**Background**
Microbiology laboratories choose colonies from agar dishes by eye and transfer them by hand to 96-well plates. This is slow and leaves no record. They need a floor-standing automated colony picker that finds colonies, transfers them and handles the plates unattended. We expect to build 60 a year. We are a laboratory-instrument maker with sheet-metal, machining, plastics, electronics and assembly shops. Outside suppliers offer castings, mouldings, extrusions, forgings, rubber, glass, springs, printed parts and motion components.

**Goals**
- Hold at least eight 90 mm dishes: bases 86 to 89 mm, 15 mm high, agar up to 12 mm below the rim.
- Need at most one cleaning cycle per 96-well plate: bleach, water, ethanol, then dry heat of at least 170 °C.
- Touch colonies without cutting through the agar.
- Process at least 80 lidded plates unattended.
- Drop no plate and leave nothing in the agar if air or power fails.

**Constraints**
- Plates: SBS, 127.76 x 85.48 x 14.35 mm, wells 8 x 12 at 9 mm; 17 mm stacking pitch with lids.
- Existing cassettes: 52 plates, 900 mm tall, 50 N full. They stand in 140 x 98 mm slots and are 94 mm wide above a 9 mm foot. Each long side has an 80 x 16 mm notch. Their clips open at four points, 133 x 92 mm apart.
- Space: 2.5 m wide, 0.9 m deep when shut, 2.4 m ceiling with cassettes on. Mass up to 400 kg.
- Dishes are loaded standing, 1.0 to 1.4 m above the floor.
- Hands are kept from moving parts and harmful light. The enclosure opens with at most 50 N and stays open.
- Parts that touch cultures or wash liquids come out by hand and bear 121 °C steam.
- Inside surfaces are wiped with ethanol.
- Supplies: one 230 V, 10 A outlet with a C13 lead; air at 6 bar through a 6 mm hose.

# The design

**What the brief fixes**

The cleaning limit sets the number of pins, the cassettes set the layout, and the agar depth sets the pin stroke. For the structure I take a hard case: the machine, estimated at 320 kg, rocks on two feet, so one foot carries 320 x 9.81 / 2 = 1,570 N, say 1,600 N.

**1. Cassettes beside the chamber, in two lanes**

Cassettes on the roof would save floor width. But the roof is 1,614 mm high, and 900 mm more makes 2,514 mm, above the ceiling. Beside the chamber they stand 1,241 mm above the floor and end at 2,141 mm.

One source cassette gives 52 plates, short of 80. Two lanes at 120 mm pitch give 104, each with a source and a destination slot. In each lane a shuttle carries one plate 633 mm from the source to the picking place, on two 12 mm shafts and a lead screw. Its nest is 128.4 x 86.2 mm, which leaves under 0.8 mm of play.

Four rods lift the plates at each slot. The cylinder hangs below and pulls its yoke up, so the ring area counts: pi/4 x (20² - 10²) x 0.6 = 141 N, against a stack of at most 50 N. A three-position cylinder at the source lowers the stack by one 17 mm pitch. Spring-closed jaws then hold the next plate, so a loss of air doesn't open them. Vacuum cups lift the lids on the way in.

**2. Ninety-six pins, each fired by air**

A 24-pin head would need four cleanings per plate. I use 96 pins at the wells' own 9 mm pitch: each picks one colony, then all dip together.

A solenoid per pin would have to fit the 9 mm pitch and pull across a long gap, where its force is weakest. A 6 mm air piston fits and leaves 3 mm between bores. At 2 bar it gives 28 mm² x 0.2 = 5.6 N. The return spring (0.3 mm wire, 28 coils, 6 mm preload) resists with about 2.1 N at full stroke. When the valve vents, or air fails, the spring lifts the pin.

The stroke is 16 mm. With agar 12 mm below the rim, the idle pins pass 4 mm above the rim and 2.5 mm above the holder's knobs. A 0.4 mm throttle over each bore limits the speed to an estimated 1.3 m/s. The pin weighs about 2.2 g, so it carries 0.5 x 0.0022 x 1.3² = 2 mJ. Its piston lands on a rubber gasket, which also shuts off leaking air. Spring pockets vent sideways through six galleries, away from the samples.

The head slides out on two tongues, one 10 mm and one 6 mm thick, so it goes in one way only. One thumbscrew holds it.

**3. A hanging gantry over a clear deck**

Rails on the deck would lie among the baths and their splashes. I hang the axes from a 100 x 40 x 8 mm aluminium tube under the roof. With an estimated 16 kg at the middle of 1,374 mm, it sags 157 x 1,374³ / (48 x 69,000 x 437,000) = 0.3 mm. An ultrasonic sensor on the carriage measures the agar's height at each place.

Travels are 905 mm in X, 370 mm in Y and 40 mm in Z. Linear motors drive X and Y, and short their coils when power goes. Z has a screw of 2 mm lead, which holds the head up unpowered.

**4. Deck, dishes and light**

The deck is 10 mm aluminium, about 18 kg with its openings. Granite of 50 mm would be steadier, but is as dense and so weighs 5 x 18 = 90 kg. That brings the machine to about 390 kg, too near the 400 kg limit for an estimate.

Two lift-out acetal holders take five dishes each. A spring clip pushes each dish into a vee, so bases of 87 to 89 mm sit without play. The clip doesn't reach an 86 mm base, which keeps about 1 mm of play. A light panel shines up through an opal diffuser, and a camera beside the head steps over the dishes.

**5. Washing and heat**

Three polypropylene baths lie in deck openings. The pins reach 16 mm below the deck, which is 12 mm into the first bath's brush.

Three 300 W halogen lamps heat the pins from below. A 3 mm quartz window, a gasket and a 14 mm kerb keep drips off the lamps. A slotted guard lets the pins through. Lamps and 24 V supply together take about 1,200 W, or 5.2 A.

**6. Enclosure and stand**

A side-hinged door nearly 1.4 m wide would sweep the aisle. This one, of 5 mm tinted polycarbonate, hinges at the roof and rises to about 1.95 m. It weighs about 7 kg, 250 mm from the hinge, with the handle at 535 mm: 68 x 250 / 535 = 32 N, less 2 N from the gas struts. Open, the struts outweigh the door and hold it.

A two-contact door switch, wired to the control board, cuts motion and UV. The UV tube disinfects the chamber between runs.

The chassis is 3 mm steel sheet. A 50 x 6 mm rib takes the left front foot's load to the walls: 1,600 x 130 x 1,268 / 1,398 / 2,500 = 75 MPa. A shorter one does so for the right front foot, from the right wall to the end wall: 1,600 x 114 x 142 / 256 / 2,500 = 40 MPa. The steel yields at 235 MPa. The rear feet have no rib: whether the 3 mm floor carries their load to its rear fold, 50 mm away, has to be worked out. The steel table is 850 mm high and puts the dishes at 1,195 mm. Its 3 mm top alone might yield under the left feet when the cassettes are full, so its rails run beneath them: the feet's middles lie 5 mm inside the rails' outer edges. It also holds the computer.

**How 60 a year shapes the pieces**

- *Chassis, table, covers:* laser-cut, folded sheet and sawn tube. No press tools; holes stay clear of bends.
- *End covers and fascia:* vacuum-formed ABS. The covers have 3° draft and 16 mm corners. Washers keep the end covers' screws from pressing into the ABS. A mould for injection would serve too few pieces.
- *Deck, holders, cassette base:* routed from plate, with rounded inside corners.
- *Pin block:* milled aluminium. The cylinder bores and dowel holes are reamed in one set-up, because 96 pins must line up with their guides.
- *Pins:* 5,760 a year suit a sliding-head lathe, which turns them from 6 mm bar of stainless 316. The piston is then ground to 5.96 mm.
- *Baths:* milled polypropylene with rounded corners that can be cleaned.
- *Handle posts:* printed nylon, 120 a year.

**Bought parts**

Rails, motors, lead screws, buffers, drag chains, the 96-valve block, cylinders, grippers, camera, sensors, lamps, gas struts, latch, switches, power supply, air unit and computer.

**Building it from the table up**

1. Weld and coat the table; fit its top and feet.
2. Weld the chassis, the short rib before the walls, as their flanges would bar its way. Fit the electrics and air unit, and tie it to the table.
3. Fit the left cover, then slide the stacker in through its window.
4. Build the deck with its light and dryer, and bring it in from the front.
5. Lower the gantry, assembled aside, in from above; shim it to the welded walls.
6. Fit the head, baths, holders and door.
7. Fit the fascia and the wiring, then close with apron, stacker cover, roof and right cover.

**Check against the brief**

- Dishes: ten fit, but 86 mm bases are missed, as they sit loosely. The clip must reach over 1 mm further in and still yield to 89 mm ones.
- One cleaning per plate: met, 96 pins.
- Bleach, water, ethanol: met, three baths, but for the brush. Bleach attacks nylon, so the brush must become polypropylene. Heat of 170 °C: missed so far, as ethanol vapour can reach the dryer and the lamps can light it. Their fan draws from under the deck and must draw outside air: the way of a duct past the baths and cables has to be worked out. The controller must keep the lamps off until the fan has dried the pins. The heat itself is to be tested. What must still change in these lists isn't in the model below yet, and holds up its release.
- Agar not cut: to be tested. A net 5.6 - 2.1 = 3.5 N on a 1 mm tip would pierce it, so only the piston's stop limits the depth. The error of the measured height has to be worked out against agar under 3 mm thick.
- Unattended plates: handling to be tested, filling missed. The cassettes hold 104, but to fill 80 plates, ten dishes must give 80 x 96 / 10 = 768 colonies each. At about 300 countable ones a dish, they fill 10 x 300 / 96 = 31: may someone change dishes in between?
- Air or power failure: missed in part, as the jaws are too weak for a full stack; the rest is to be tested. Pin springs, jaw springs and the Z screw are there for it. Jaw friction at 0.6 holds only 2 x 25 x 0.6 = 30 N of a stack of up to 50 N; the lid's rim must catch the rest. The jaws need stronger springs, over 50 / (2 x 0.6) = 42 N, tried on damp plates too, as 0.6 is a guess. But the jaws reach 94 mm past their gripper, so 42 N load each guide with 42 x 0.094 = 3.9 N m: a gripper that bears this and fits has to be found.
- Plates and cassettes: met by the nest and slots, which are 140 x 98 mm, with release pins 133 x 92 mm apart in the source slots.
- Size: met, about 2,205 mm wide, 793 mm deep, 2,141 mm high with cassettes.
- Mass: 320 kg estimated; to be weighed.
- Loading height: met, 1,195 mm.
- Hands kept out: missed at the cassette ports, which are open while a cassette is off. The door has a switch but no lock. A switch at each slot must stop all motion and UV while its cassette is off, and a lock must hold the door until the axes stand. Their places and wiring have to be worked out. With the lifts stopped, the closed jaws must catch a new source stack when the slot's pins open its clips: to be tried. UV-C leaks round the shut door must be measured, and shielded.
- Door: met, about 30 N; it stays open, as the struts' 2 x 200 x 0.062 = 25 N m exceed its 68 x 0.165 = 11 N m.
- Removal and steam: baths met, as they lift out and melt only near 160 °C. The dryer's guard, kerb and window catch drips but are screwed down: missed until knobs that clear the head replace the six screws. The head comes out by hand, but four screws must free its valve block before steam, so this is missed in part. Captive thumbscrews must replace them, if they press the seals tight and their heads clear the dock and the shroud.
- Ethanol wiping: not shown for the painted deck and walls, whose coating has to be chosen for it. The door and diffuser are polycarbonate, as acrylic takes only mild detergent; they are still to be tested with ethanol and UV.
- Supplies: air met, with a 6 mm fitting. Power met: the mains inlet has an outlet built in for the computer, which would otherwise need a second one in the wall. A sleeved lead, packed with the machine but not modelled yet, joins them through a hole in the right pedestal's side. With an estimated 300 W for the computer, or 1.3 A, the machine takes 5.2 + 1.3 = 6.5 A of the 10 A.

**Weak spots I know of**

- The knee panel's screws clamp across the hollow brace. It needs spacer sleeves inside.
- One earth nut has little spanner room. Its stud must move, as a loose earth can mean a shock.

design.py (build123d, millimetres) builds the pieces and their assembly, and ends with product, the parts list, where each made piece names the folder of its shop programs. Part 1 of 5:

FILE: design.py
"""Automated microbial colony picker with a two-lane plate stacker, on its table."""
from itertools import product as grid
from math import cos, radians, sin, tan

from build123d import *


X, Y, Z, NX, NY, NZ = (1, 0, 0), (0, 1, 0), (0, 0, 1), (-1, 0, 0), (0, -1, 0), (0, 0, -1)
O, CUT = (0, 0, 0), Mode.SUBTRACT
PITCH = {3: 0.5, 4: 0.7, 5: 0.8, 6: 1, 8: 1.25, 10: 1, 12: 1.75, 16: 1, 22: 1.5}
CLEAR = {3: 3.4, 4: 4.5, 4.2: 5.5, 5: 5.5, 6: 6.6}
SKIN, PLATE, SLAB, TUBE, TUBE_T = 2, 3, 10, 40, 5  # covers, chassis, aluminium plate, square tube and its wall


def pm(size, middle=0):
    return middle - size, middle + size


def row(count, pitch, middle):
    return [middle + pitch * (i - (count - 1) / 2) for i in range(count)]


# Table: its datum is on the floor, under its middle
TABLE = Pos(-17, 0, 0)
TABLE_X, TABLE_Y, TABLE_H, TABLE_R, RIM_Z = 950, 300, 850, 25, 815
UNDER = TABLE_H - PLATE
PED_IN, PED_OUT, PED_Y, PED_Z, PED_R, CAP_T = 680, 942, 292, 40, 18, 6
POST, POST_Y, POST_Z, RAIL_Y = 30, 240, 80, 220  # the rails run under the instrument's left feet
KNEE_X = PED_IN - POST
BRACE_Y, BRACE_Z, BRACE_D, BRACE_H = 35, 440, 20, 50
BAY_X, BAY_Z = (712, 910), 355
HATCH_Y, HATCH_Z, LATCH_Z, LATCH_THROW = 195, (70, 695), 625, 8
LATCH_SEAT, LATCH_SPRING_L, LATCH_SPRING_D, LATCH_WIRE = Vector(11, 0, 20), 25, 5.5, 0.6  # the spring lies behind the bolt
LATCH_LUG, LATCH_WELL, LATCH_RAMP = LATCH_SEAT + (0, 0, LATCH_SPRING_L), (3, 47), 30
TABLE_FOOT_X, TABLE_FOOT_Y, BOSS_H, NUT_H = 890, 245, 25, 10.8
DROP_X, DROP_Y, DROP_D = 780, 80, 30  # way of the data cables down to the computer

# Instrument: its datum is on the deck, behind the middle of the door
DECK_H = 1190
DECK = Pos(0, 0, DECK_H)
FRONT, REAR, CHIN, CROWN = -400, 285, -265, -290
FLOOR, KNEE, SILL, BROW, TOP, UPSTAND = -282, -75, -35, 250, 422, -202
OUTLINE = [(CHIN, FLOOR), (REAR, FLOOR), (REAR, TOP), (CROWN, TOP), (FRONT, BROW), (FRONT, KNEE)]
WALL, END_WALL, LIP, LEFT, RIGHT = 699, 958, 30, -719, 978
COVER_D, COVER_R, COVER_DRAFT, SEAM, STANDOFF_L = 36, 16, 3, 0.5, 50
FOOT_X, FOOT_Y, TIE_X, STAY_X = (-569, 816), 235, (-620, 765), (-280, 435)
LONG_Y, CROSS_X = (-374, 265), (-660, -370)
BENCH = TABLE_H - DECK_H
GLANDS = {"door": (-330, 20), "uv": (-85, 322), "gantry": (248, 205), "deck": (25, -70), "dryer": (200, -240), "air": (248, -215), "stacker": (-160, -190)}  # cable ways in the right wall
FEED_Y, FEED_Z = -160, -140  # cable way to the stacker

# Door
DOOR_X, PANE_T, PANE_END, ROOF_EDGE, DOOR_OPEN = 697, 5, -95, -88, 85
PANE = [(PANE_END, TOP + SKIN), (CROWN - 1, TOP + SKIN), (FRONT - SKIN, BROW), (FRONT - SKIN, SILL + 1)]
PANE_IN = FRONT - SKIN + PANE_T
RIB_X, RIB_D, RIB_END = 669, 16, 45
HINGE, STRUT_TOP, STRUT_FOOT = Vector(0, -75, 411), Vector(0, -130, 379), Vector(0, -290, 275)
DOOR_STOP = HINGE + Vector(0, 30, -RIB_D / 2 - 4).rotate(Axis.X, -DOOR_OPEN)
STRUT_X, STRUT_L, STRUT_STROKE, WALL_BOSS_L = 686.5, 265, 100, 18
HANDLE_X, HANDLE_Z, HANDLE_OUT, BAR_D, BAR_SEAT = 177, 20, 38, 14, 15
SWITCH_X = 640

# Controls
FASCIA_X, BUTTON_X, ESTOP_X, BUTTON_Z, FACET_TILT, FACET_DRAFT = 840, 778, 890, 87, 23, 30
FACET = Plane((FASCIA_X, -352, 293), x_dir=X, z_dir=(0, -cos(radians(FACET_TILT)), sin(radians(FACET_TILT))))
WINDOWS = [(-26, 60), (26, 60), (-52, 0), (0, 0), (52, 0), (-26, -60), (26, -60)]
WINDOW_L, WINDOW_W, PILLAR_H = 28, 14, 12
LED_BOARD, LED_HOLES = (130, 150), list(grid(pm(58), pm(45)))
BOARD, BOARD_HOLES, BOARD_AT = (180, 110), list(grid((-84, 0, 84), pm(49))), Vector(830, -130, FLOOR + PILLAR_H)
SUPPLY_AT, RELAY_AT, EARTH_AT = Vector(890, 70, FLOOR), Vector(760, 170, FLOOR), Vector(865, 225, FLOOR)
RELAY_H = 36
WASHER_T, NUT_T = 0.6, 4.7  # M5
WASHER_M6 = 1.6
RING_Z = WASHER_T + NUT_T  # on an earth stud: lock washer, nut, ring terminal, lock washer, nut
INLET_AT, AIR_AT, VENT_X = Vector(900, REAR, -238), Vector(560, REAR, -225), 790
AIR_WAYS = (-35, 0, 35)  # from the air unit through the back: 6 bar to the stacker, the dump valve's lead, 2 bar to the head

# Deck
HOLDER_X, HOLDER_Y, HOLDER_PIN, DOWEL_SEAT = (-70, 210), -40, 142, 7.97
DISHES = [(0, 0), *grid(pm(75), pm(75))]
DISH_D, DISH_SEAT, LEDGE = 87, 92.5, 3  # dish 90
CLIP_T, CLIP_W, CLIP_SCREW, HOLDER_KNOBS = 0.3, 7, 68, list(grid(pm(112), [0], [SLAB]))
HOLDERS = [DECK * Pos(x, HOLDER_Y, SKIN) for x in HOLDER_X]
LIGHT_X, LIGHT_L, LIGHT_W, DIFFUSER_T = 70, 570, 260, 5
WASH_X, BATH_Y, BATH_L, BATH_W, BATH_WALL, BATH_DEEP, BRUSH_H = 490, (-250, -145, -40), 150, 92, 5, 26, 22
DRYER_Y, DRYER_X, DRYER_Z, LAMP_PITCH, LAMP_H, LAMP_LEADS, FAN_Z = 110, 75, -80, 28, 50, 50, -44
DUCT_Y, REFLECTOR_Y = (DRYER_Y - 70, LONG_Y[1] - TUBE / 2), DRYER_Y - 44
WELL, QUARTZ, QUARTZ_T = (pm(58, WASH_X), pm(40, DRYER_Y)), (128, 92), 3
AIR_SLOT, WEIR, KERB_H, WEIR_DEEP = (pm(50, WASH_X), pm(6, DRYER_Y - 60)), (pm(44, WASH_X), pm(13, DRYER_Y - 47)), 14, 6
DUCT_EARTH = Vector(WASH_X - 10, DRYER_Y + 46, DRYER_Z)

# Gantry
HEAD_X, HEAD_Y, X_RANGE, Y_RANGE, Z_TRAVEL = 490, -250, (-405, 500), (-255, 115), 40  # the buffers stand 5 or more beyond the last stations
ARM, HEAD = DECK * Pos(HEAD_X, 0), DECK * Pos(HEAD_X, HEAD_Y)
GUIDE_H, CAR_L, CAR_X, CAR_Y = 30, 78, 60, 30
BUFFER_OFF, BUFFER_STROKE, BUFFER_L, OVERRUN, STOP_H = 17, 8, 56, 10, 26  # a buffer lies beside its rail, which runs on past its stroke
CAR_HOLES, FORCER_HOLES = list(grid(pm(18), pm(16))), list(grid(pm(45), pm(15)))
FORCER, ROD_D = 50, 25
BEAM_Y, BEAM_Z, BEAM_W, BEAM_H, BEAM_T, SUPPORT_T, SHIM_T = 25, 372, 100, 40, 8, 20, 2
SUPPORT_X, BEAM_X = WALL - SHIM_T - SUPPORT_T / 2, WALL - SHIM_T - 1  # the shims are chosen to suit the welded walls
X_TOP = BEAM_Z - GUIDE_H
ARM_TOP, ARM_W, ARM_H, ARM_Y = X_TOP - SLAB, 60, 30, (-290, 210)
Y_TOP = ARM_TOP - ARM_H - GUIDE_H
Y_UNDER = Y_TOP - SLAB
X_ROD_Y, Y_ROD_X = 110, 62
X_ENDS = (X_RANGE[0] - CAR_X - CAR_L / 2, X_RANGE[1] + CAR_X + CAR_L / 2)
Y_ENDS = (Y_RANGE[0] + CAR_Y - CAR_L / 2, Y_RANGE[1] + CAR_Y + CAR_L / 2)
X_RAIL, Y_RAIL = [(low - OVERRUN, high + OVERRUN) for low, high in (X_ENDS, Y_ENDS)]
X_STOPS = [Vector(x, BEAM_Y + BUFFER_OFF, BEAM_Z) for x in (X_ENDS[0] - 30, X_ENDS[1] + 30)]
RAIL_PITCH, Z_RAIL_PITCH, Z_CAR_L = 60, 40, 42
SADDLE_X, SADDLE_Y = (-156, 92), (-53, 88)
SLIDE_Y, BACK_Y, SLIDE_TOP, Z_CAR, Z_SCREW = 52, 78, 235, 200, (-60, 30)
CAMERA_X, SENSOR_X = -135, -102
CHAIN_R, CHAIN_H, CHAIN_W, X_CHAIN_Y, Y_CHAIN_X, TRAY_Z = 38, 19, 41, 248, 121, 236
X_CHAIN_END, X_CHAIN_TOW, Y_CHAIN_END, Y_CHAIN_TOW, LINK = 165, 128, 30, 10, 24  # fixed and towed ends
CHAIN_Z, TRAY_WAY = TRAY_Z + CHAIN_R + CHAIN_H / 2, Vector(X_CHAIN_END - 115, X_CHAIN_Y, TRAY_Z - PLATE)
TOW_AHEAD, TOW_SIDE = 15, 14  # screws of a towed end's bracket
HOOD_X, HOOD_Y, HOOD_Z, UV_Y = 652, -130, (347, 388), -85

# Head: 8 x 12 pins at pitch 9
PIN_PITCH = 9
PINS = [(PIN_PITCH * (i - 5.5), PIN_PITCH * (3.5 - j)) for i in range(12) for j in range(8)]
BLOCK_L, BLOCK_W, BARREL_Z, GUIDE_T, SPRING_SEAT, THUMB_Y = 124, 88, 80, 22, 7, 25
PIN_D, PIN_L, PISTON_D, PISTON_T, PIN_STROKE, SPRING_D, SPRING_WIRE = 2, 60, 6, 4, 16, 3.3, 0.3
BARREL_T, GASKET_T, SQUEEZED, RECESS = PIN_STROKE + PISTON_T, 1, 0.88, (121, 85)
GUIDE_Z, GASKET_Z = BARREL_Z - SQUEEZED - GUIDE_T, BARREL_Z + BARREL_T
MANIFOLD_Z, TONGUE_X, KEY_T, GROOVE = GASKET_Z + SQUEEZED, 70, 6, 6.1
VALVES_Z, VALVES_H, THROTTLE_D, THROTTLE_L = MANIFOLD_Z + SLAB, 43, 0.4, 1.5
DOWELS, DOWEL_PRESS, DOWEL_SLIP = list(grid(pm(57), [0])), 3.98, 4.03
GALLERIES, GALLERY_D = [(x, -BLOCK_W / 2, 13) for x in row(6, 2 * PIN_PITCH, 0)], 6.2
MOUNT_Z = MANIFOLD_Z + SLAB / 2
SPRING_L = GUIDE_T - SPRING_SEAT + SQUEEZED + PIN_STROKE

# Stacker
STACK_Y, LANE_PITCH, STACK_W, HOUSING_W = -27, 120, 191, 217
LANE_Y = (STACK_Y, STACK_Y + LANE_PITCH)
STACK_X, STACK_END, HOUSING_END = -1183, -305, LEFT - COVER_D - 1
STACK_Z, LEDGE_Z, HOUSING_Z, BEVEL = -SLAB - TUBE, -21, -320, 95
BED = STACK_Z + PLATE
SOURCE_X, DEST_X, PICK_X, LID_X = -1033, -845, -400, -635
NEST_L, NEST_W, NEST_Z, NEST_FLOOR = 140, 98, -9, -5
SBS_L, SBS_W, SBS_R = 128.4, 86.2, 1.6  # SBS nest
END_X, BAR_X = SOURCE_X - NEST_L / 2, PICK_X + NEST_L / 2
AXIS_Z, WAY_Y, WAY_D, WAY_SEAT, SLIDER_L = -20, 21, 12, 6, 40
BASE_Z, BASE_T, SLOT_Z, KNOB_Z, REST_X = 45, 20, 51, 57, -793
LIFT_RODS, YOKE_Z, LIFT_ROD_L = list(grid(pm(52), pm(40.5))), -288, 277  # the rods meet the plate under its skirt
LIFT, LIFT_BODY, SOURCE_LIFT, SOURCE_BODY, PLATE_PITCH = 75, 112, 68, 144, 17  # a source lift's second piston stops it one lidded plate below its top
PORT_L, PORT_W, PORT_LEAD, NEST_LEAD, RELEASE_PINS, RELEASE_SEAT = 129, 88, 2, 1.5, list(grid(pm(66.5, SOURCE_X), pm(46))), 2.98
JAW_X, JAW_Y, JAW_Z, JAW_BED, JAW_STROKE, PAD_T, GRIPPER_H = -939, 14, 60.5, 60.4, 5, 1, 18  # the pads take the plate between its flange and its lid
SLOTS = [((x - NEST_L / 2 - 10 * (x == SOURCE_X), x + NEST_L / 2), pm(NEST_W / 2, y)) for x, y in grid((SOURCE_X, DEST_X), LANE_Y)]  # for the cassettes' feet
OPENINGS = [(pm(PORT_L / 2, x), pm(PORT_W / 2, y)) for x, y in grid((SOURCE_X, DEST_X), LANE_Y)]  # an SBS plate passes
JAW_ROOM, JAW_SLOTS = ((END_X - 10, JAW_X + 16), pm(LANE_PITCH + 2, sum(LANE_Y) / 2)), [(pm(14, JAW_X), pm(JAW_Y + 8, y)) for y in LANE_Y]
BRIDGE_Z, CUP_STROKE, READER_X, READER_OFF, READER_H, LOCK_H = 60, 20, LID_X + 70, 95, 11, 22
RESET_Z, PLUG_Z, VALVES_AT = -130, -180, Vector(-930, -165, STACK_Z)
LANES = [DECK * Pos(0, y) for y in LANE_Y]
PORTS = [lane * Pos(x, 0) for lane in LANES for x in (SOURCE_X, DEST_X)]
SIDES = [lane * Rot(0, 0, a) for lane, a in zip(LANES, (180, 0))]  # +y points away from the other lane
LOCKS, READERS = [[Pos(x, 0) * side * Pos(0, y, z) for side in SIDES] for x, y, z in ((DEST_X, NEST_W / 2, BASE_Z + BASE_T), (READER_X, READER_OFF, 0))]
MOTOR_HOLES = list(grid(pm(15.5), pm(15.5)))  # NEMA 17
MID_Y, HOSE_X, HOSE_Y, LEAD_X = STACK_Y + LANE_PITCH / 2, -938, -175, -1150
HOSE_WAYS = [(HOSE_X, -110, STACK_Z), (HOSE_X, MID_Y, STACK_Z), (-795, HOSE_Y, STACK_Z), (LEAD_X, MID_Y, STACK_Z)]

# Cable ties, each through two holes: piece, place on its face, the face's normal, the way of the bundle
TIES = {
    **{name: ("Right wall", (WALL + PLATE, y, z), X, Z) for name, y, z in [
        ("front 1", -260, -60), ("front 2", -260, 50), ("front 3", -130, 240), ("riser 1", 110, -60), ("riser 2", 190, 80), ("deck 1", -30, -140)]},
    **{name: ("Chassis floor", (x, y, FLOOR), Z, along) for name, x, y, along in [
        ("relay 1", 730, 10, Y), ("dump 1", 714, 120, Y), ("supply 1", 818, 40, Y), ("dryer 1", 620, 200, X), ("air 1", 300, 100, Y), *[(f"floor {i + 1}", 500 - 340 * i, FEED_Y, X) for i in range(4)]]},
    **{f"tray {i + 1}": ("Chain tray", (580 - 185 * i, X_CHAIN_Y, TRAY_WAY.Z), NZ, NX) for i in range(3)}, "chain": ("Chain tray", (X_CHAIN_END - 14, X_CHAIN_Y, TRAY_Z), Z, X),
    "hood": ("Lamp hood", (560, UV_Y, HOOD_Z[1]), NZ, X),
    "arm 1": ("X saddle", (X_CHAIN_TOW - 14, X_CHAIN_Y, ARM_TOP), NZ, X), "arm 2": ("X saddle", (Y_CHAIN_X, Y_CHAIN_END + 14, ARM_TOP), NZ, NY),
    "shelf": ("Chain shelf", (Y_CHAIN_X, Y_CHAIN_TOW + 14, TRAY_Z), Z, NY), "loop": ("Y saddle", (30, 15, Y_UNDER), NZ, Y),
    "back 1": ("Back plate", (0, BACK_Y, 248), NY, X), "back 2": ("Back plate", (-70, BACK_Y, 248), NY, X),
    "bed": ("Stacker frame", (-720, HOSE_Y, BED), Z, X), "lanes": ("Stacker frame", (-1125, -90, STACK_Z), NZ, Y),
    **{f"hose {i + 2}": ("Stacker frame", (HOSE_X + 25 * i, y, STACK_Z), NZ, Y) for i, y in ((-1, -84), (0, -50), (1, -84))},
    "bridge": ("Lid bridge", (LID_X, -90, BRIDGE_Z + SKIN), Z, Y), "far bridge": ("Lid bridge", (LID_X + 20, 150, BRIDGE_Z + SKIN), Z, Y),
}


# ---------------------------------------------------------------- features
def xy(z):
    return Plane.XY.offset(z)


def yz(x):
    return Plane.YZ.offset(x)


def xz(y):
    return Plane.XZ.offset(-y)


def aim(at, way):
    return Plane(at, z_dir=way).location


def block(xs, ys, zs, r=0, mode=Mode.ADD):
    """Extrudes a rectangle, its corners rounded by r, between the given limits."""
    size = abs(xs[1] - xs[0]), abs(ys[1] - ys[0])
    with BuildSketch(Plane((sum(xs) / 2, sum(ys) / 2, zs[0]))) as plan:
        RectangleRounded(*size, r) if r else Rectangle(*size)
    extrude(plan.sketch, zs[1] - zs[0], mode=mode)


def pegs(points, way, d, length, mode=Mode.ADD):
    with Locations(*[aim(p, way) for p in points]):
        Cylinder(d / 2, length, align=(Align.CENTER, Align.CENTER, Align.MIN), mode=mode)


def holes(points, way, d, depth):
    pegs(points, way, d, depth, CUT)


def prism(plane, points, depth, mode=Mode.ADD):
    """Extrudes an outline; a third number rounds its corner."""
    with BuildSketch(plane) as outline:
        Polygon(*[p[:2] for p in points], align=None)
        for u, v, r in [p for p in points if len(p) == 3]:
            fillet(outline.vertices().sort_by_distance((u, v))[0], r)
    extrude(outline.sketch, depth, dir=plane.z_dir, mode=mode)


def turned(*points):
    """Revolves an outline of (radius, z)."""
    with BuildSketch(Plane.XZ) as half:
        Polygon(*points, align=None)
    revolve(half.sketch, Axis.Z)


def hexagon(flats, zs, mode=Mode.ADD):
    with BuildSketch(xy(zs[0])) as plan:
        RegularPolygon(flats / 2, 6, major_radius=False)
    extrude(plan.sketch, zs[1] - zs[0], mode=mode)


def beside(points, gap, closed=False):
    """The line that runs at a distance to the left of the points."""
    p = [Vector(q) for q in points]
    left = [Vector(Z).cross(b - a).normalized() for a, b in zip(p, p[1:] + p[:closed])]
    pairs = zip(left[-1:] + left, left) if closed else zip(left[:1] + left, left + left[-1:])
    return [tuple(q + (a + b) * gap / (1 + a.dot(b)))[:2] for q, (a, b) in zip(p, pairs)]


def fold(plane, points, t, depth, r=None):
    """Extrudes bent sheet that lies to the left of the points; r is the inside radius."""
    near, far, r = list(points), beside(points, t), r or t
    for i in range(1, len(points) - 1):
        a, b, c = map(Vector, points[i - 1:i + 2])
        left = (b - a).cross(c - b).Z > 0
        near[i], far[i] = (*near[i], r + t * left), (*far[i], r + t * (not left))
    prism(plane, near + far[::-1], depth)


def tie_holes(piece):
    for name, place, normal, along in TIES.values():
        if name == piece:
            holes([Vector(place) + Vector(normal).cross(Vector(along)) * s for s in pm(5)], -Vector(normal), 4.5, SLAB)


def thread(d, start, way, length, male=False):
    return {"male": male, "d": d, "pitch": PITCH[d], "from": Vector(start), "to": Vector(start) + Vector(way) * length}


class Screws:
    """A set of like screws: they stand at points on the tapped face, and their heads lie grip further along way."""
    sets = []

    def __init__(self, kind, d, length, grip, way, points, units=(DECK,)):
        self.kind, self.d, self.length, self.grip, self.way = kind, d, length, grip, Vector(way)
        self.points = [Vector(p) for p in points]
        self.heads = [p + self.way * grip for p in self.points]
        self.piece = f"{kind} screw {'ST' if kind == 'Tapping' else 'M'}{d}x{length}"
        self.places = [unit * aim(p, way) for unit in units for p in self.heads]
        before = sum(len(s.places) for s in Screws.sets if s.piece == self.piece)
        self.copies = [f"{self.piece}-{before + i + 1}" for i in range(len(self.places))]
        self.step = {"put": self.copies, "from": self.way, "travel": length + 1}
        Screws.sets.append(self)

    def via(self, *moves):
        return {"put": self.copies, "path": [self.way * (self.length + 1), *moves]}

    def under(self, covered, carriages, move):
        """Two steps for a rail's screws: the free ones, then the covered ones with the carriages pushed aside."""
        late = self.copies[covered]
        return self.step | {"put": [s for s in self.copies if s not in late]}, self.step | {"put": late, "aside": dict.fromkeys(carriages, move)}

    def clear(self, origin=O):
        holes([p - origin for p in self.heads], -self.way, CLEAR[self.d], self.grip)
        if self.kind == "Countersunk":
            with Locations(*[aim(p - origin, self.way) for p in self.heads]):
                CounterSinkHole(CLEAR[self.d] / 2, 1.125 * self.d, self.grip, 90)

    def tap(self, origin=O):
        points, depth = [p - origin for p in self.points], self.length - self.grip + 2 * PITCH[self.d]
        holes(points, -self.way, self.d, depth)
        holes(points, -self.way, round(self.d - PITCH[self.d], 1), depth + 3 * PITCH[self.d])

    def feet(self):
        """Where all copies stand on the tapped face, from the deck's datum."""
        return [(place * Pos(0, 0, -self.grip)).position - DECK.position for place in self.places]

    def threads(self, origin=O):
        return [thread(self.d, p - origin, -self.way, self.length - self.grip + 2 * PITCH[self.d]) for p in self.points]


def on_chin(x, z):
    return x, CHIN + (FRONT - CHIN) * (z - FLOOR) / (KNEE - FLOOR), z


# ---------------------------------------------------------------- fastenings
# Threads on the gantry, the lifts and the grippers are set with threadlocker.
CHIN_OUT = Vector(0, FLOOR - KNEE, FRONT - CHIN).normalized()
LED_PLACE = FACET.location * Pos(0, 0, -PLATE - PILLAR_H - 1.6)
S_TOP = Screws("Button", 5, 12, PLATE, Z, [*grid((*pm(702), *pm(922)), pm(265), [UNDER]), *grid([0], pm(RAIL_Y), [UNDER])], [TABLE])
S_BRACE = Screws("Button", 5, 30, BRACE_D + SKIN, NY, grid((-620, 0, 620), [BRACE_Y + SKIN], [BRACE_Z]), [TABLE])
S_TIE_UP = Screws("Button", 5, 12, 2 * PLATE, NZ, grid(TIE_X, [-205], [FLOOR]))
S_TIE_DOWN = Screws("Button", 5, 12, 2 * PLATE, Z, grid(TIE_X, [-255], [BENCH - PLATE]))
S_APRON = Screws("Button", 4, 6, SKIN, CHIN_OUT, [on_chin(x, z) for x in (LEFT + 7, *STAY_X, RIGHT - 7) for z in (-264, -97)])
S_BACK = Screws("Button", 4, 6, SKIN, Y, grid((LEFT + 7, WALL + 18, RIGHT - 7), [REAR], (-170, 390)))
S_ROOF = Screws("Button", 4, 6, SKIN, Z, [*grid((LEFT + 7, WALL + 18, RIGHT - 7), (-20, 60), [TOP]), (RIGHT - 7, -260, TOP)])
S_JAMB = Screws("Button", 4, 6, SKIN, Z, grid([LEFT + 7], (-260, -110), [TOP]))
S_JAMB_FRONT = Screws("Button", 4, 6, SKIN, NY, grid([LEFT + 7], [FRONT], (-15, 228)))
S_FASCIA = Screws("Button", 4, 8, PLATE, NY, grid((WALL + 18, RIGHT - 8), [FRONT], (-55, 228)))
S_COVERS = [Screws("Button", 6, 12, PLATE + WASHER_M6, way, [(x, y, z) for y, z in ((-205, 375), (176, 375), (-190, -240), (140, -240))])
            for x, way in ((LEFT - COVER_D + PLATE, NX), (RIGHT + COVER_D - PLATE, X))]
S_DECK = Screws("Countersunk", 5, 16, SLAB, Z, grid((-580, 0, 580), LONG_Y, [-SLAB]))
S_MASK = Screws("Button", 4, 10, SKIN, Z, grid(pm(305, LIGHT_X), pm(265, HOLDER_Y), [0]))
S_LIGHT = Screws("Cap", 4, 20, 12, NZ, grid(pm(240, LIGHT_X), pm(142, HOLDER_Y), [-SLAB]))
S_DRYER = Screws("Button", 4, 10, SKIN, NZ, grid(pm(DRYER_X + 12, WASH_X), (DUCT_Y[0] + 20, DUCT_Y[1] - 25), [-SLAB]))
LAMPS = [DECK * Pos(WASH_X, DRYER_Y + i * LAMP_PITCH, DRYER_Z + SKIN) for i in (-1, 0, 1)]
S_LAMP = Screws("Button", 4, 8, SKIN, NZ, grid(pm(30), [0], [0]), LAMPS)
S_FAN = Screws("Cap", 4, 20, 15, NY, [(WASH_X + d, DUCT_Y[0], FAN_Z + 25) for d in pm(25)])
S_REFLECTOR = Screws("Button", 4, 6, SKIN, NZ, grid(pm(35, WASH_X), [REFLECTOR_Y - 13], [DRYER_Z + SKIN]))
S_CLIP = Screws("Cap", 3, 8, CLIP_T, Z, [(x, y + CLIP_SCREW, SLAB) for x, y in DISHES], HOLDERS)
S_PANE = Screws("Button", 5, 12, PANE_T, NY, grid(pm(RIB_X), [PANE_IN], (62, 215)))
S_PANE_TOP = Screws("Button", 5, 12, PANE_T, Z, grid(pm(RIB_X), (-255, -120), [TOP + SKIN - PANE_T]))
S_HANDLE = Screws("Tapping", 4.2, 16, PANE_T, Y, grid((*pm(HANDLE_X + 14), *pm(HANDLE_X + 44)), [FRONT - SKIN], [HANDLE_Z]))
S_MAGNET = Screws("Button", 4, 12, PANE_T, NY, grid(pm(10, SWITCH_X), [PANE_IN], [12]))
S_SWITCH = Screws("Cap", 4, 30, 23, Z, grid(pm(14, SWITCH_X), [-374], [0]))
S_HOOD = Screws("Button", 4, 10, SKIN, NY, grid((*pm(200), *pm(560)), [BEAM_Y - BEAM_W / 2], [401]))
S_UV = Screws("Button", 4, 8, SKIN, Z, grid(pm(300), [UV_Y], [HOOD_Z[1]]))
S_SUPPORTS = [Screws("Cap", 6, 35, SUPPORT_T + SHIM_T + PLATE, (-s, 0, 0), grid([s * (WALL + PLATE)], (-5, 72), [357])) for s in (-1, 1)]
S_BEAM = Screws("Cap", 6, 20, BEAM_T, Z, grid(pm(SUPPORT_X), (15, 45), [BEAM_Z]))
S_X_ROD = Screws("Set", 6, 12, 0, Z, grid(pm(SUPPORT_X), [X_ROD_Y], [X_TOP + 49.5]))
S_X_RAIL = Screws("Cap", 5, 16, 9, NZ, grid(row(19, RAIL_PITCH, sum(X_RAIL) / 2), [BEAM_Y], [BEAM_Z]))
S_X_STOP = Screws("Countersunk", 5, 35, STOP_H, NZ, [p + (0, y) for p in X_STOPS for y in pm(14)])
S_X_CAR = Screws("Cap", 5, 16, SLAB + WASHER_T, NZ, [(c + x, BEAM_Y + y, X_TOP) for c in pm(CAR_X) for x, y in CAR_HOLES], [ARM])
S_X_FORCER = Screws("Cap", 4, 16, SLAB, NZ, [(x, X_ROD_Y + y, X_TOP) for x, y in FORCER_HOLES], [ARM])
S_ARM = Screws("Cap", 6, 20, SLAB, Z, grid(pm(18), (-15, 160), [ARM_TOP]), [ARM])
S_Y_RAIL = Screws("Cap", 5, 20, 9, NZ, grid([0], row(8, RAIL_PITCH, sum(Y_RAIL) / 2), [ARM_TOP - ARM_H]), [ARM])
S_HOLDERS = [Screws("Cap", 5, 20, SLAB, way, grid(pm(18), [y], [ARM_TOP - ARM_H / 2]), [ARM]) for y, way in zip(ARM_Y, (NY, Y))]
S_Y_ROD = Screws("Set", 5, 8, 0, X, grid([Y_ROD_X + 20.5], (ARM_Y[0] - 5, ARM_Y[1] + 5), [Y_TOP + FORCER / 2]), [ARM])
S_X_CHAIN = Screws("Button", 4, 6, 2, Z, grid([X_CHAIN_END + 13], pm(10.5, X_CHAIN_Y), [TRAY_Z]))
S_Y_CHAIN = Screws("Button", 4, 10, 2, NZ, grid(pm(10.5, Y_CHAIN_X), [Y_CHAIN_END - 13], [ARM_TOP]), [ARM])
S_X_TOW = Screws("Button", 4, 10, 1, NZ, grid([X_CHAIN_TOW - TOW_AHEAD], pm(TOW_SIDE, X_CHAIN_Y), [ARM_TOP]), [ARM])
S_Y_TOW = Screws("Button", 4, 8, 1 + SKIN, Z, grid(pm(TOW_SIDE, Y_CHAIN_X), [Y_CHAIN_TOW + TOW_AHEAD], [TRAY_Z - SKIN]), [HEAD])
S_Y_CAR = Screws("Cap", 5, 16, SLAB + WASHER_T, NZ, [(x, CAR_Y + y, Y_TOP) for y, x in CAR_HOLES], [HEAD])
S_Y_FORCER = Screws("Cap", 4, 16, SLAB, NZ, [(Y_ROD_X + x, CAR_Y + y, Y_TOP) for y, x in FORCER_HOLES], [HEAD])
S_BACK_PLATE = Screws("Cap", 5, 20, SLAB, Z, grid((-120, -15, 15), [BACK_Y + SLAB / 2], [Y_UNDER]), [HEAD])
S_SHROUD = Screws("Button", 4, 10, SKIN, NY, grid((-130, -32, 66), [SADDLE_Y[0]], [Y_TOP - SLAB / 2]), [HEAD])
S_SHELF = Screws("Button", 4, 12, 2 * SKIN, X, grid([SADDLE_X[1]], (-10, 25), [Y_TOP - SLAB / 2]), [HEAD])
S_Z_MOTOR = Screws("Cap", 3, 14, SLAB, NZ, [(Z_SCREW[0] + x, Z_SCREW[1] + y, Y_TOP) for x, y in MOTOR_HOLES], [HEAD])
S_Z_RAIL = Screws("Cap", 3, 12, 5.5, NY, grid([0], [BACK_Y], row(2, Z_RAIL_PITCH, Z_CAR - Z_TRAVEL / 2)), [HEAD])
S_Z_STOP = Screws("Cap", 6, 10, 0, NY, grid([12], [BACK_Y], (Z_CAR - Z_TRAVEL - 26, Z_CAR + 26)), [HEAD])
S_Z_CAR = Screws("Cap", 3, 14, SLAB + 0.5, NY, grid(pm(12.5), [SLIDE_Y + SLAB], pm(10, Z_CAR)), [HEAD])
S_NUT_BLOCK = Screws("Cap", 4, 20, SLAB, Y, grid(pm(10, Z_SCREW[0]), [SLIDE_Y], [SLIDE_TOP - 10]), [HEAD])
S_Z_NUT = Screws("Cap", 3, 10, 3.5, Z, grid(pm(8, Z_SCREW[0]), [Z_SCREW[1]], [SLIDE_TOP]), [HEAD])
S_FORK = Screws("Cap", 4, 20, SLAB, Y, grid(pm(TONGUE_X + 6), [SLIDE_Y], pm(7, MOUNT_Z)), [HEAD])
S_DOCK = Screws("Cap", 4, 16, SLAB, Y, grid((28, 52), [SLIDE_Y], [170]), [HEAD])
S_CAMERA = Screws("Cap", 3, 14, SLAB, Y, grid(pm(10, CAMERA_X), [BACK_Y], [120]), [HEAD])
S_SENSOR = Screws("Cap", 3, 14, SLAB, Y, grid([SENSOR_X], [BACK_Y], (108, 124)), [HEAD])
S_HEAD = Screws("Cap", 4, 50, MANIFOLD_Z - GUIDE_Z, NZ, grid((-56, 0, 56), pm(38), [MANIFOLD_Z]), [HEAD])
S_VALVE_BLOCK = Screws("Cap", 4, 50, VALVES_H, Z, grid(pm(36), pm(38), [VALVES_Z]), [HEAD])  # undone, they free the closed pin block for the autoclave
S_STACKER = Screws("Button", 5, 12, PLATE, Z, grid(CROSS_X, pm(172, STACK_Y), [STACK_Z]))
S_END_FOOT = Screws("Button", 5, 12, PLATE, NZ, grid([END_X - SLAB / 2], pm(60, STACK_Y), [BED]))
S_BAR_FOOT = Screws("Button", 5, 12, PLATE, NZ, grid([BAR_X + SLAB / 2], (-64, 33, 130), [BED]))
S_SIDES = [Screws("Button", 5, 12, PLATE, (0, s, 0), grid((END_X - SLAB / 2, REST_X - 7), [STACK_Y + s * (STACK_W - PLATE)], [24])) for s in (-1, 1)]
S_BASE = Screws("Countersunk", 5, 30, BASE_T, Z, grid([REST_X + 7], pm(STACK_W - 13, STACK_Y), [BASE_Z]))
S_BASE_END = Screws("Cap", 5, 20, SLAB, NX, grid([END_X], (-170, 33), [BASE_Z + BASE_T / 2]))
S_TUB = Screws("Cap", 3, 6, SKIN, NZ, grid((-1070, -1000), pm(HOUSING_W - 14, STACK_Y), [HOUSING_Z]))
S_VALVES = Screws("Button", 4, 10, PLATE, Z, [VALVES_AT + (x, 0) for x in pm(80)])
S_LANE_MOTOR = Screws("Countersunk", 3, 14, SLAB, X, [(END_X - SLAB, y, AXIS_Z + z) for y, z in MOTOR_HOLES], LANES)
S_LANE_NUT = Screws("Cap", 3, 12, 3.5, NX, grid([PICK_X - SLIDER_L / 2], [0], pm(8, AXIS_Z)), LANES)
S_NEST = Screws("Countersunk", 4, 12, NEST_FLOOR - NEST_Z, Z, grid([PICK_X + 8], pm(10), [NEST_Z]), LANES)
S_GRIPPER = Screws("Cap", 4, 25, GRIPPER_H, NZ, [(JAW_X + 9 * s, 27 * s, BASE_Z) for s in (-1, 1)], LANES)
S_JAW = Screws("Button", 4, 10, PLATE, Z, [(x, y, JAW_Z) for y in pm(JAW_Y) for x in pm(8, JAW_X)], LANES)
S_LOCK = Screws("Cap", 4, 30, LOCK_H, Z, grid(pm(15), [SLAB / 2], [0]), LOCKS)
S_LIFT = Screws("Cap", 5, 20, PLATE + SLAB, Z, [(d, d, STACK_Z - SLAB) for d in pm(11)], PORTS)
S_YOKE = Screws("Cap", 6, 20, SLAB, NZ, [(0, 0, YOKE_Z + SLAB)], PORTS)
S_BRIDGE = Screws("Button", 4, 10, SKIN, Z, grid(pm(25, LID_X), (-122, 188), [0]))
S_READER = Screws("Cap", 4, 20, READER_H, Z, grid(pm(12), [23], [0]), READERS)
S_BOARD = Screws("Cap", 3, 6, 1.6, Z, [BOARD_AT + p for p in BOARD_HOLES])
S_LEDS = Screws("Cap", 3, 6, 1.6, -FACET.z_dir, [(LED_PLACE * Pos(x, y, 1.6)).position for x, y in LED_HOLES])
S_SUPPLY = Screws("Button", 4, 6, PLATE, NZ, [SUPPLY_AT + p for p in grid(pm(25), pm(75))])
S_RELAY = Screws("Button", 4, 8, 4, Z, [RELAY_AT + (0, y) for y in pm(24)])
S_EARTH = Screws("Button", 5, 20, 0, NZ, [EARTH_AT - (0, 0, PLATE)])
S_DUCT_EARTH = Screws("Button", 5, 20, SKIN, Z, [DUCT_EARTH])
S_GUARD = Screws("Cap", 4, 25, SQUEEZED + KERB_H + SKIN, Z, grid(pm(72, WASH_X), (DRYER_Y - 66, DRYER_Y - 9, DRYER_Y + 48), [0]))
S_INLET = Screws("Cap", 3, 8, 3, Y, [INLET_AT + (x, PLATE) for x in (-58, 30)])
S_AIR = Screws("Button", 4, 10, PLATE, NY, [AIR_AT + (x, PLATE, -10) for x in pm(55)])


# ---------------------------------------------------------------- table
def make_table_top():
    with BuildPart() as top:
        block(pm(TABLE_X), pm(TABLE_Y), (UNDER, TABLE_H), TABLE_R)
        holes([(DROP_X, DROP_Y, UNDER)], Z, DROP_D, PLATE)
        S_TOP.clear()
        S_TIE_DOWN.clear(TABLE.position - DECK.position)
    return top.part


def make_table_rim():
    with BuildPart() as rim:
        fold(xy(RIM_Z), [(0, -TABLE_Y), (TABLE_X, -TABLE_Y), (TABLE_X, TABLE_Y), (0, TABLE_Y)], SKIN, UNDER - RIM_Z, TABLE_R - SKIN)
    return rim.part


def pedestal():
    front = [(PED_IN, -POST_Y), (PED_IN, -PED_Y), (PED_OUT, -PED_Y)]
    fold(xy(PED_Z), front + [(x, -y) for x, y in front[::-1]], SKIN, UNDER - PED_Z, PED_R)


def make_left_pedestal():
    with BuildPart() as shell:
        pedestal()
        block(pm(5, PED_OUT), pm(HATCH_Y), HATCH_Z, mode=CUT)
    return shell.part


def make_right_pedestal():
    with BuildPart() as shell:
        pedestal()
        block(BAY_X, pm(5, -PED_Y), (BAY_Z, RIM_Z), mode=CUT)
        holes(grid([PED_OUT], pm(209), [627]), NX, 45, SKIN)
    return shell.part


def make_pedestal_floor():
    with BuildPart() as floor:
        block((PED_IN + SKIN, PED_OUT - SKIN), pm(PED_Y - SKIN), (0, CAP_T), PED_R + 2)
        holes(grid([TABLE_FOOT_X], pm(TABLE_FOOT_Y), [0]), Z, 13.5, CAP_T)
    return floor.part


def make_pedestal_cap():
    with BuildPart() as cap:
        block((PED_IN + SKIN, PED_OUT - SKIN), pm(PED_Y - SKIN), (UNDER - CAP_T, UNDER), PED_R + 2)
        block((PED_IN + 40, PED_OUT - 40), pm(200), (UNDER - CAP_T, UNDER), 20, CUT)
        S_TOP.tap()
        S_TIE_DOWN.tap(TABLE.position - DECK.position)
    return cap.part


def make_pedestal_side():
    with BuildPart() as side:
        block((KNEE_X, KNEE_X + SKIN), pm(POST_Y - POST / 2), (POST_Z, UNDER))
    return side.part


def box_tube(plane, w, h, wall, length):
    with BuildSketch(plane) as section:
        RectangleRounded(w, h, wall)
        Rectangle(w - 2 * wall, h - 2 * wall, mode=CUT)
    extrude(section.sketch, length)


def make_post():
    with BuildPart() as post:
        box_tube(Plane.XY, POST, POST, SKIN, UNDER - POST_Z)
    return post.part


def make_top_rail():
    with BuildPart() as rail:
        box_tube(yz(-KNEE_X), TUBE, TUBE, TUBE_T, 2 * KNEE_X)
        S_TOP.tap((0, RAIL_Y, UNDER - TUBE / 2))
    return rail.part


BRACE_AT = (0, BRACE_Y - BRACE_D / 2, BRACE_Z)


def make_brace():
    with BuildPart() as brace:
        box_tube(yz(-KNEE_X), BRACE_D, BRACE_H, PLATE, 2 * KNEE_X)
        S_BRACE.clear(BRACE_AT)
    return brace.part


def make_knee_panel():
    with BuildPart() as panel:
        fold(yz(-KNEE_X), [(BRACE_Y, UNDER), (BRACE_Y, 310), (-250, 132), (-250, 95)], SKIN, 2 * KNEE_X)
        S_BRACE.clear()
    return panel.part


def make_side_door():
    with BuildPart() as door:
        block((-PED_OUT, SKIN - PED_OUT), (2 - HATCH_Y, HATCH_Y - 5), (HATCH_Z[0] + 2, HATCH_Z[1] - 2))
        block(pm(5, -PED_OUT), pm(25), pm(55, LATCH_Z), mode=CUT)
    return door.part


def make_door_stop():
    with BuildPart() as strip:
        block((SKIN - PED_OUT, 2 * SKIN - PED_OUT), pm(14, -HATCH_Y), (HATCH_Z[0] + 40, HATCH_Z[1] - 40))
    return strip.part


def boss(d, length, tap):
    with BuildPart() as part:
        pegs([O], Z, d, length)
        chamfer(part.edges().filter_by(GeomType.CIRCLE).sort_by(Axis.Z)[-1], 0.5)
        holes([O], Z, tap, length)
    return part.part


def make_foot_boss():
    return boss(31, BOSS_H, 12)


def make_wall_boss():
    return boss(15, WALL_BOSS_L, 6)


def make_tie_bracket():
    with BuildPart() as bracket:
        fold(yz(-15), [(-270, BENCH), (-228, BENCH), (-228, FLOOR - 2 * PLATE), (-190, FLOOR - 2 * PLATE)], PLATE, 30)
        for fixing in (S_TIE_UP, S_TIE_DOWN):
            fixing.clear((TIE_X[0], 0))
    return bracket.part


# ---------------------------------------------------------------- chassis and covers
def vents(x, z, high=44, count=8, pitch=12):  # in the back
    for slot in row(count, pitch, x):
        block(pm(2, slot), pm(5, REAR), pm(high / 2, z), mode=CUT)


def make_chassis_floor():
    with BuildPart() as floor:
        fold(yz(LEFT), [(REAR, UPSTAND), (REAR, FLOOR), (CHIN, FLOOR)], PLATE, RIGHT - LEFT)
        holes(grid(FOOT_X, pm(FOOT_Y), [FLOOR]), NZ, 13.5, PLATE)
        holes([TABLE.position + (DROP_X, DROP_Y, FLOOR)], NZ, DROP_D, PLATE)
        holes([p - (0, 0, PILLAR_H) for p in S_BOARD.points], NZ, 3, PLATE)
        holes([AIR_AT + (x, 0) for x in AIR_WAYS], Y, 16, PLATE)
        block((INLET_AT.X - 52, INLET_AT.X + 24), pm(5, REAR), pm(14, INLET_AT.Z), mode=CUT)
        for fixing in (S_RELAY, S_EARTH, S_INLET):
            fixing.tap()
        for fixing in (S_TIE_UP, S_SUPPLY, S_AIR):
            fixing.clear()
        tie_holes("Chassis floor")
        for x in (VENT_X, WASH_X - 300, WASH_X - 420):
            vents(x, FLOOR + 42)
    return floor.part


def wall(x, side, cover=None):
    """A bulkhead with its inner face at x, and a flange folded outward on each edge but the lowest."""
    web = beside(OUTLINE, 2 * PLATE, True)
    web[:2] = [tuple(Vector(web[0]) + Vector(on_chin(0, FLOOR - 2 * PLATE)[1:]) - (CHIN, FLOOR))[:2], (web[1][0], FLOOR)]
    prism(yz(x), web, side * PLATE)
    for a, b in zip(web[1:], web[2:] + web[:1]):
        a, b = Vector(x, *a), Vector(x, *b)
        along = (b - a).normalized()
        with BuildSketch(Plane(a + along * 10, x_dir=X, z_dir=along)) as flange:
            with Locations((side * 2 * PLATE, 0)):
                Circle(2 * PLATE)
                Circle(PLATE, mode=CUT)
            with Locations((side * PLATE, PLATE)):
                Rectangle(2 * PLATE, 2 * PLATE, mode=Mode.INTERSECT)
            with Locations((side * (LIP / 2 + PLATE), 1.5 * PLATE)):
                Rectangle(LIP - 2 * PLATE, PLATE)
        extrude(flange.sketch, (b - a).length - 20)
    for fixing in (S_APRON, S_BACK, S_ROOF, S_JAMB, S_JAMB_FRONT, S_FASCIA):
        fixing.tap()
    if cover:
        holes([(x, p.Y, p.Z) for p in cover.points], (side, 0, 0), 6, PLATE)
    if abs(x) == WALL:
        holes([STRUT_FOOT + (x, 0)], (side, 0, 0), 5, PLATE)
        holes([DOOR_STOP + (x, 0)], (side, 0, 0), 6.1, PLATE)  # places the hinge plate for welding
        S_SUPPORTS[side > 0].clear()


def stacker_window(x):
    prism(yz(x - 5), [(y, z, 4) for y, z in [(STACK_Y - STACK_W - 2, STACK_Z - 2), (STACK_Y + STACK_W + 2, STACK_Z - 2),
                                             (STACK_Y + STACK_W + 2, BASE_Z), (STACK_Y - STACK_W - 2, BASE_Z)]], 10, CUT)
    holes([(x - 5, FEED_Y, FEED_Z)], X, DROP_D, 10)


def make_left_wall():
    with BuildPart() as part:
        wall(-WALL, -1, S_COVERS[0])
        stacker_window(-WALL)
    return part.part


def make_right_wall():
    with BuildPart() as part:
        wall(WALL, 1)
        holes([(WALL, y, z) for y, z in GLANDS.values()], X, DROP_D, PLATE)
        tie_holes("Right wall")
    return part.part


def make_end_wall():
    with BuildPart() as part:
        wall(END_WALL, 1, S_COVERS[1])
        prism(yz(END_WALL), [(-240, -190, 30), (210, -190, 30), (210, 330, 30), (-240, 330, 30)], PLATE, CUT)  # service opening
    return part.part


def make_floor_rib():
    with BuildPart() as rib:
        block(pm(WALL), pm(CAP_T / 2, 10 - FOOT_Y), (FLOOR, FLOOR + 50))
    return rib.part


def make_bay_rib():  # takes the right front foot's load to the right wall and the end wall
    with BuildPart() as rib:
        block((WALL + PLATE, END_WALL), pm(CAP_T / 2, -10 - FOOT_Y), (FLOOR, FLOOR + 50))
    return rib.part


def make_hinge_plate():  # spreads the load of the door's hinge and stop into the wall
    with BuildPart() as plate:
        prism(yz(0), [(HINGE.Y + y, HINGE.Z + z, 3) for y, z in ((-30, -50), (35, -50), (35, 7.5), (-13, 7.5), (-30, -10))], CAP_T)
        holes([HINGE, DOOR_STOP], X, 6.1, CAP_T)  # a screw places each boss for welding
    return plate.part


def make_deck_bearer():
    with BuildPart() as bearer:
        box_tube(yz(-WALL), TUBE, TUBE, TUBE_T, 2 * WALL)
        S_DECK.tap((0, LONG_Y[0], STACK_Z + TUBE / 2))
    return bearer.part


def make_cross_bearer():
    with BuildPart() as bearer:
        box_tube(xz(LONG_Y[1] + 10), TUBE, TUBE, TUBE_T, LONG_Y[1] + 10 - LONG_Y[0])
        S_STACKER.tap((CROSS_X[0], 0, STACK_Z - TUBE / 2))
    return bearer.part


def make_apron_stay():
    with BuildPart() as stay:
        knee = on_chin(0, -88)[1:]
        fold(yz(-12), [(knee[0], STACK_Z), knee, (CHIN, FLOOR), (CHIN + 30, FLOOR)], PLATE, 24)
        S_APRON.tap((STAY_X[0], 0))
    return stay.part


def make_chain_tray():
    with BuildPart() as tray:
        fold(yz(-WALL), [(X_CHAIN_Y + 28, TRAY_Z + 35), (X_CHAIN_Y + 28, TRAY_Z), (X_CHAIN_Y - 26, TRAY_Z)], PLATE, 2 * WALL)
        holes([TRAY_WAY], Z, DROP_D, PLATE)
        S_X_CHAIN.tap()
        tie_holes("Chain tray")
    return tray.part


def make_apron():
    with BuildPart() as apron:
        fold(yz(LEFT), [(CHIN, FLOOR), (FRONT, KNEE), (FRONT, SILL)], SKIN, RIGHT - LEFT)
        with Locations(Plane(on_chin(WALL + 1, KNEE - 4), x_dir=X, z_dir=CHIN_OUT)):
            Box(300, 100, 100, align=(Align.MIN, Align.MIN, Align.CENTER), mode=CUT)  # room for the fascia
        S_APRON.clear()
    return apron.part


def make_roof():
    with BuildPart() as roof:
        fold(yz(LEFT), [(CROWN + 2, TOP), (REAR, TOP), (REAR, UPSTAND + 1)], SKIN, RIGHT - LEFT)
        block((LEFT, WALL + 1), (CROWN, ROOF_EDGE), pm(5, TOP), mode=CUT)
        for x in pm(RIB_X):
            block(pm(7, x), (CROWN, -60), pm(5, TOP), 3, CUT)
        vents(VENT_X, TOP - 70)
        vents(WASH_X, DRYER_Z + 16, 26, 18, 8)  # the dryer's exhaust
        S_BACK.clear()
        S_ROOF.clear()
    return roof.part


def make_jamb():
    with BuildPart() as jamb:
        fold(yz(LEFT), [(FRONT, SILL + 0.5), (FRONT, BROW), (CROWN, TOP), (ROOF_EDGE - 1, TOP)], SKIN, -WALL - LEFT)
        S_JAMB.clear()
        S_JAMB_FRONT.clear()
    return jamb.part


def cover_form(side, skin, run_out=0):
    """The shape of an end cover from its rim at x = 0: inside (skin 0) or outside."""
    with BuildPart() as form:
        wider = skin + run_out * tan(radians(COVER_DRAFT))
        with BuildSketch(yz(-side * run_out)) as rim:
            Polygon(*beside(OUTLINE, -1.5 - wider, True), align=None)
            fillet(rim.vertices(), COVER_R + wider)
        extrude(amount=side * (COVER_D - PLATE + skin + run_out), taper=COVER_DRAFT)
        fillet(form.faces().sort_by(Axis.X)[-(side > 0)].edges(), COVER_R - PLATE + skin)
    return form.part


def end_cover(side, x):
    add(cover_form(side, PLATE, -SEAM))
    add(cover_form(side, 0), mode=CUT)
    S_COVERS[side > 0].clear((x, 0))


def make_left_cover():
    with BuildPart() as cover:
        end_cover(-1, LEFT)
        stacker_window(-COVER_D)
    return cover.part


def make_right_cover():
    with BuildPart() as cover:
        end_cover(1, RIGHT)
    return cover.part

def fascia_form(skin, margin=0):
    """The shape of the fascia with its sunken facet: inside (skin 0) or outside."""
    with BuildPart() as form:
        face = beside([(FRONT, KNEE - 30), (FRONT, BROW), (2 * CROWN - FRONT, 2 * TOP - BROW)], skin)
        prism(yz(WALL - 30), face + [(0, face[-1][1]), (0, KNEE - 30)], RIGHT - WALL + 60)
        block((WALL + 2 - margin, RIGHT + margin), (FRONT - 10, CROWN + 30), (KNEE - 3 - margin, TOP + SKIN + margin), mode=Mode.INTERSECT)
        wider = 2 * (PLATE - skin) * tan(radians(45 - FACET_DRAFT / 2))
        with BuildSketch(FACET.offset(skin - PLATE)), Locations((0, 12)):
            Rectangle(186 + wider, 250 + wider)
        with BuildSketch(FACET.offset(skin - PLATE + 50)), Locations((0, 12)):
            Rectangle(*[size + wider + 100 * tan(radians(FACET_DRAFT)) for size in (186, 250)])
        loft(ruled=True, mode=CUT)
        fillet(form.edges().sort_by_distance((FASCIA_X, FRONT - 20, BUTTON_Z + 100))[0], skin + 1)
    return form.part


def make_fascia():
    with BuildPart() as fascia:
        add(fascia_form(PLATE))
        add(fascia_form(0, 5), mode=CUT)
        holes([FACET.from_local_coords(p) for p in WINDOWS], -FACET.z_dir, 11, PLATE)
        holes(grid((BUTTON_X, ESTOP_X), [FRONT], [BUTTON_Z]), NY, 22.5, PLATE)
        S_FASCIA.clear()
    return fascia.part


def make_indicator_panel():
    with BuildPart() as panel:
        with BuildSketch():
            RectangleRounded(164, 182, 8)
            with Locations(*WINDOWS):
                SlotOverall(WINDOW_L + 0.3, WINDOW_W + 0.3, mode=CUT)
        extrude(amount=SKIN)
    return panel.part


def make_indicator_window():
    with BuildPart() as window:
        with BuildSketch():
            SlotOverall(WINDOW_L, WINDOW_W)
        extrude(amount=SKIN)
    return window.part


def board(size, places):
    with BuildPart() as part:
        block(pm(size[0] / 2), pm(size[1] / 2), (0, 1.6))
        holes(places, Z, 3.2, 1.6)
    return part.part


def make_indicator_board():
    return board(LED_BOARD, LED_HOLES)


def make_control_board():
    return board(BOARD, BOARD_HOLES)


def make_lamp_hood():
    with BuildPart() as hood:
        low, high, back = *HOOD_Z, BEAM_Y - BEAM_W / 2
        fold(yz(-HOOD_X), [(HOOD_Y + 15, low), (HOOD_Y, low), (HOOD_Y, high), (back, high), (back, high + 22)], SKIN, 2 * HOOD_X)
        S_HOOD.clear()
        S_UV.clear()
        tie_holes("Lamp hood")
    return hood.part


# ---------------------------------------------------------------- door
def make_door_pane():
    with BuildPart() as pane:
        fold(yz(-DOOR_X), PANE, PANE_T, 2 * DOOR_X, 10)
        for fixing in (S_PANE, S_PANE_TOP, S_HANDLE, S_MAGNET):
            holes(fixing.points, fixing.way, CLEAR[fixing.d] + 0.3, PANE_T)  # play for the polycarbonate to swell
    return pane.part


def make_door_rib():
    with BuildPart() as rib:
        line = [(HINGE.Y + 38, PANE[0][1]), *PANE[1:3], (PANE[3][0], RIB_END)]
        back, edge = beside(line, PANE_T), beside(line, PANE_T + RIB_D)
        y, z, root = STRUT_TOP.Y, STRUT_TOP.Z, edge[0][1]
        lug = [(y - 40, root, 10), (y - 8, z - 10, 8), (y + 10, z - 10, 8), (y + 22, root, 6)]
        prism(yz(-SLAB / 2), [(*p, r) for p, r in zip(back + edge[:0:-1], (3, 12, 12, 3, 3, 10, 10))] + lug + [(*edge[0], 3)], SLAB)
        holes([HINGE - (SLAB / 2, 0)], X, 10, SLAB)  # seat of the bush
        holes([STRUT_TOP - (SLAB / 2, 0)], X, 5, SLAB)
        S_PANE.tap((RIB_X, 0))
        S_PANE_TOP.tap((RIB_X, 0))
    return rib.part


def make_handle_post():
    with BuildPart() as post:
        prism(xy(-19), [(0, 0), (0, -55), (46, -55), (64, 0)], 38)
        fillet([e for e in post.edges() if e.center().X > 1 and e.center().Y < -1], 13)
        holes([(0, -HANDLE_OUT, 0)], X, BAR_D + 0.2, BAR_SEAT)
        holes([p - (HANDLE_X, FRONT - SKIN, HANDLE_Z) for p in S_HANDLE.points], NY, 3.3, 14)
    return post.part


def make_handle_bar():
    with BuildPart() as bar:
        Cylinder(BAR_D / 2, 2 * (HANDLE_X + BAR_SEAT) - 1, rotation=(0, 90, 0))
    return bar.part


# ---------------------------------------------------------------- deck
HOLDER_PINS = list(grid(HOLDER_X, pm(HOLDER_PIN, HOLDER_Y), [-SLAB]))
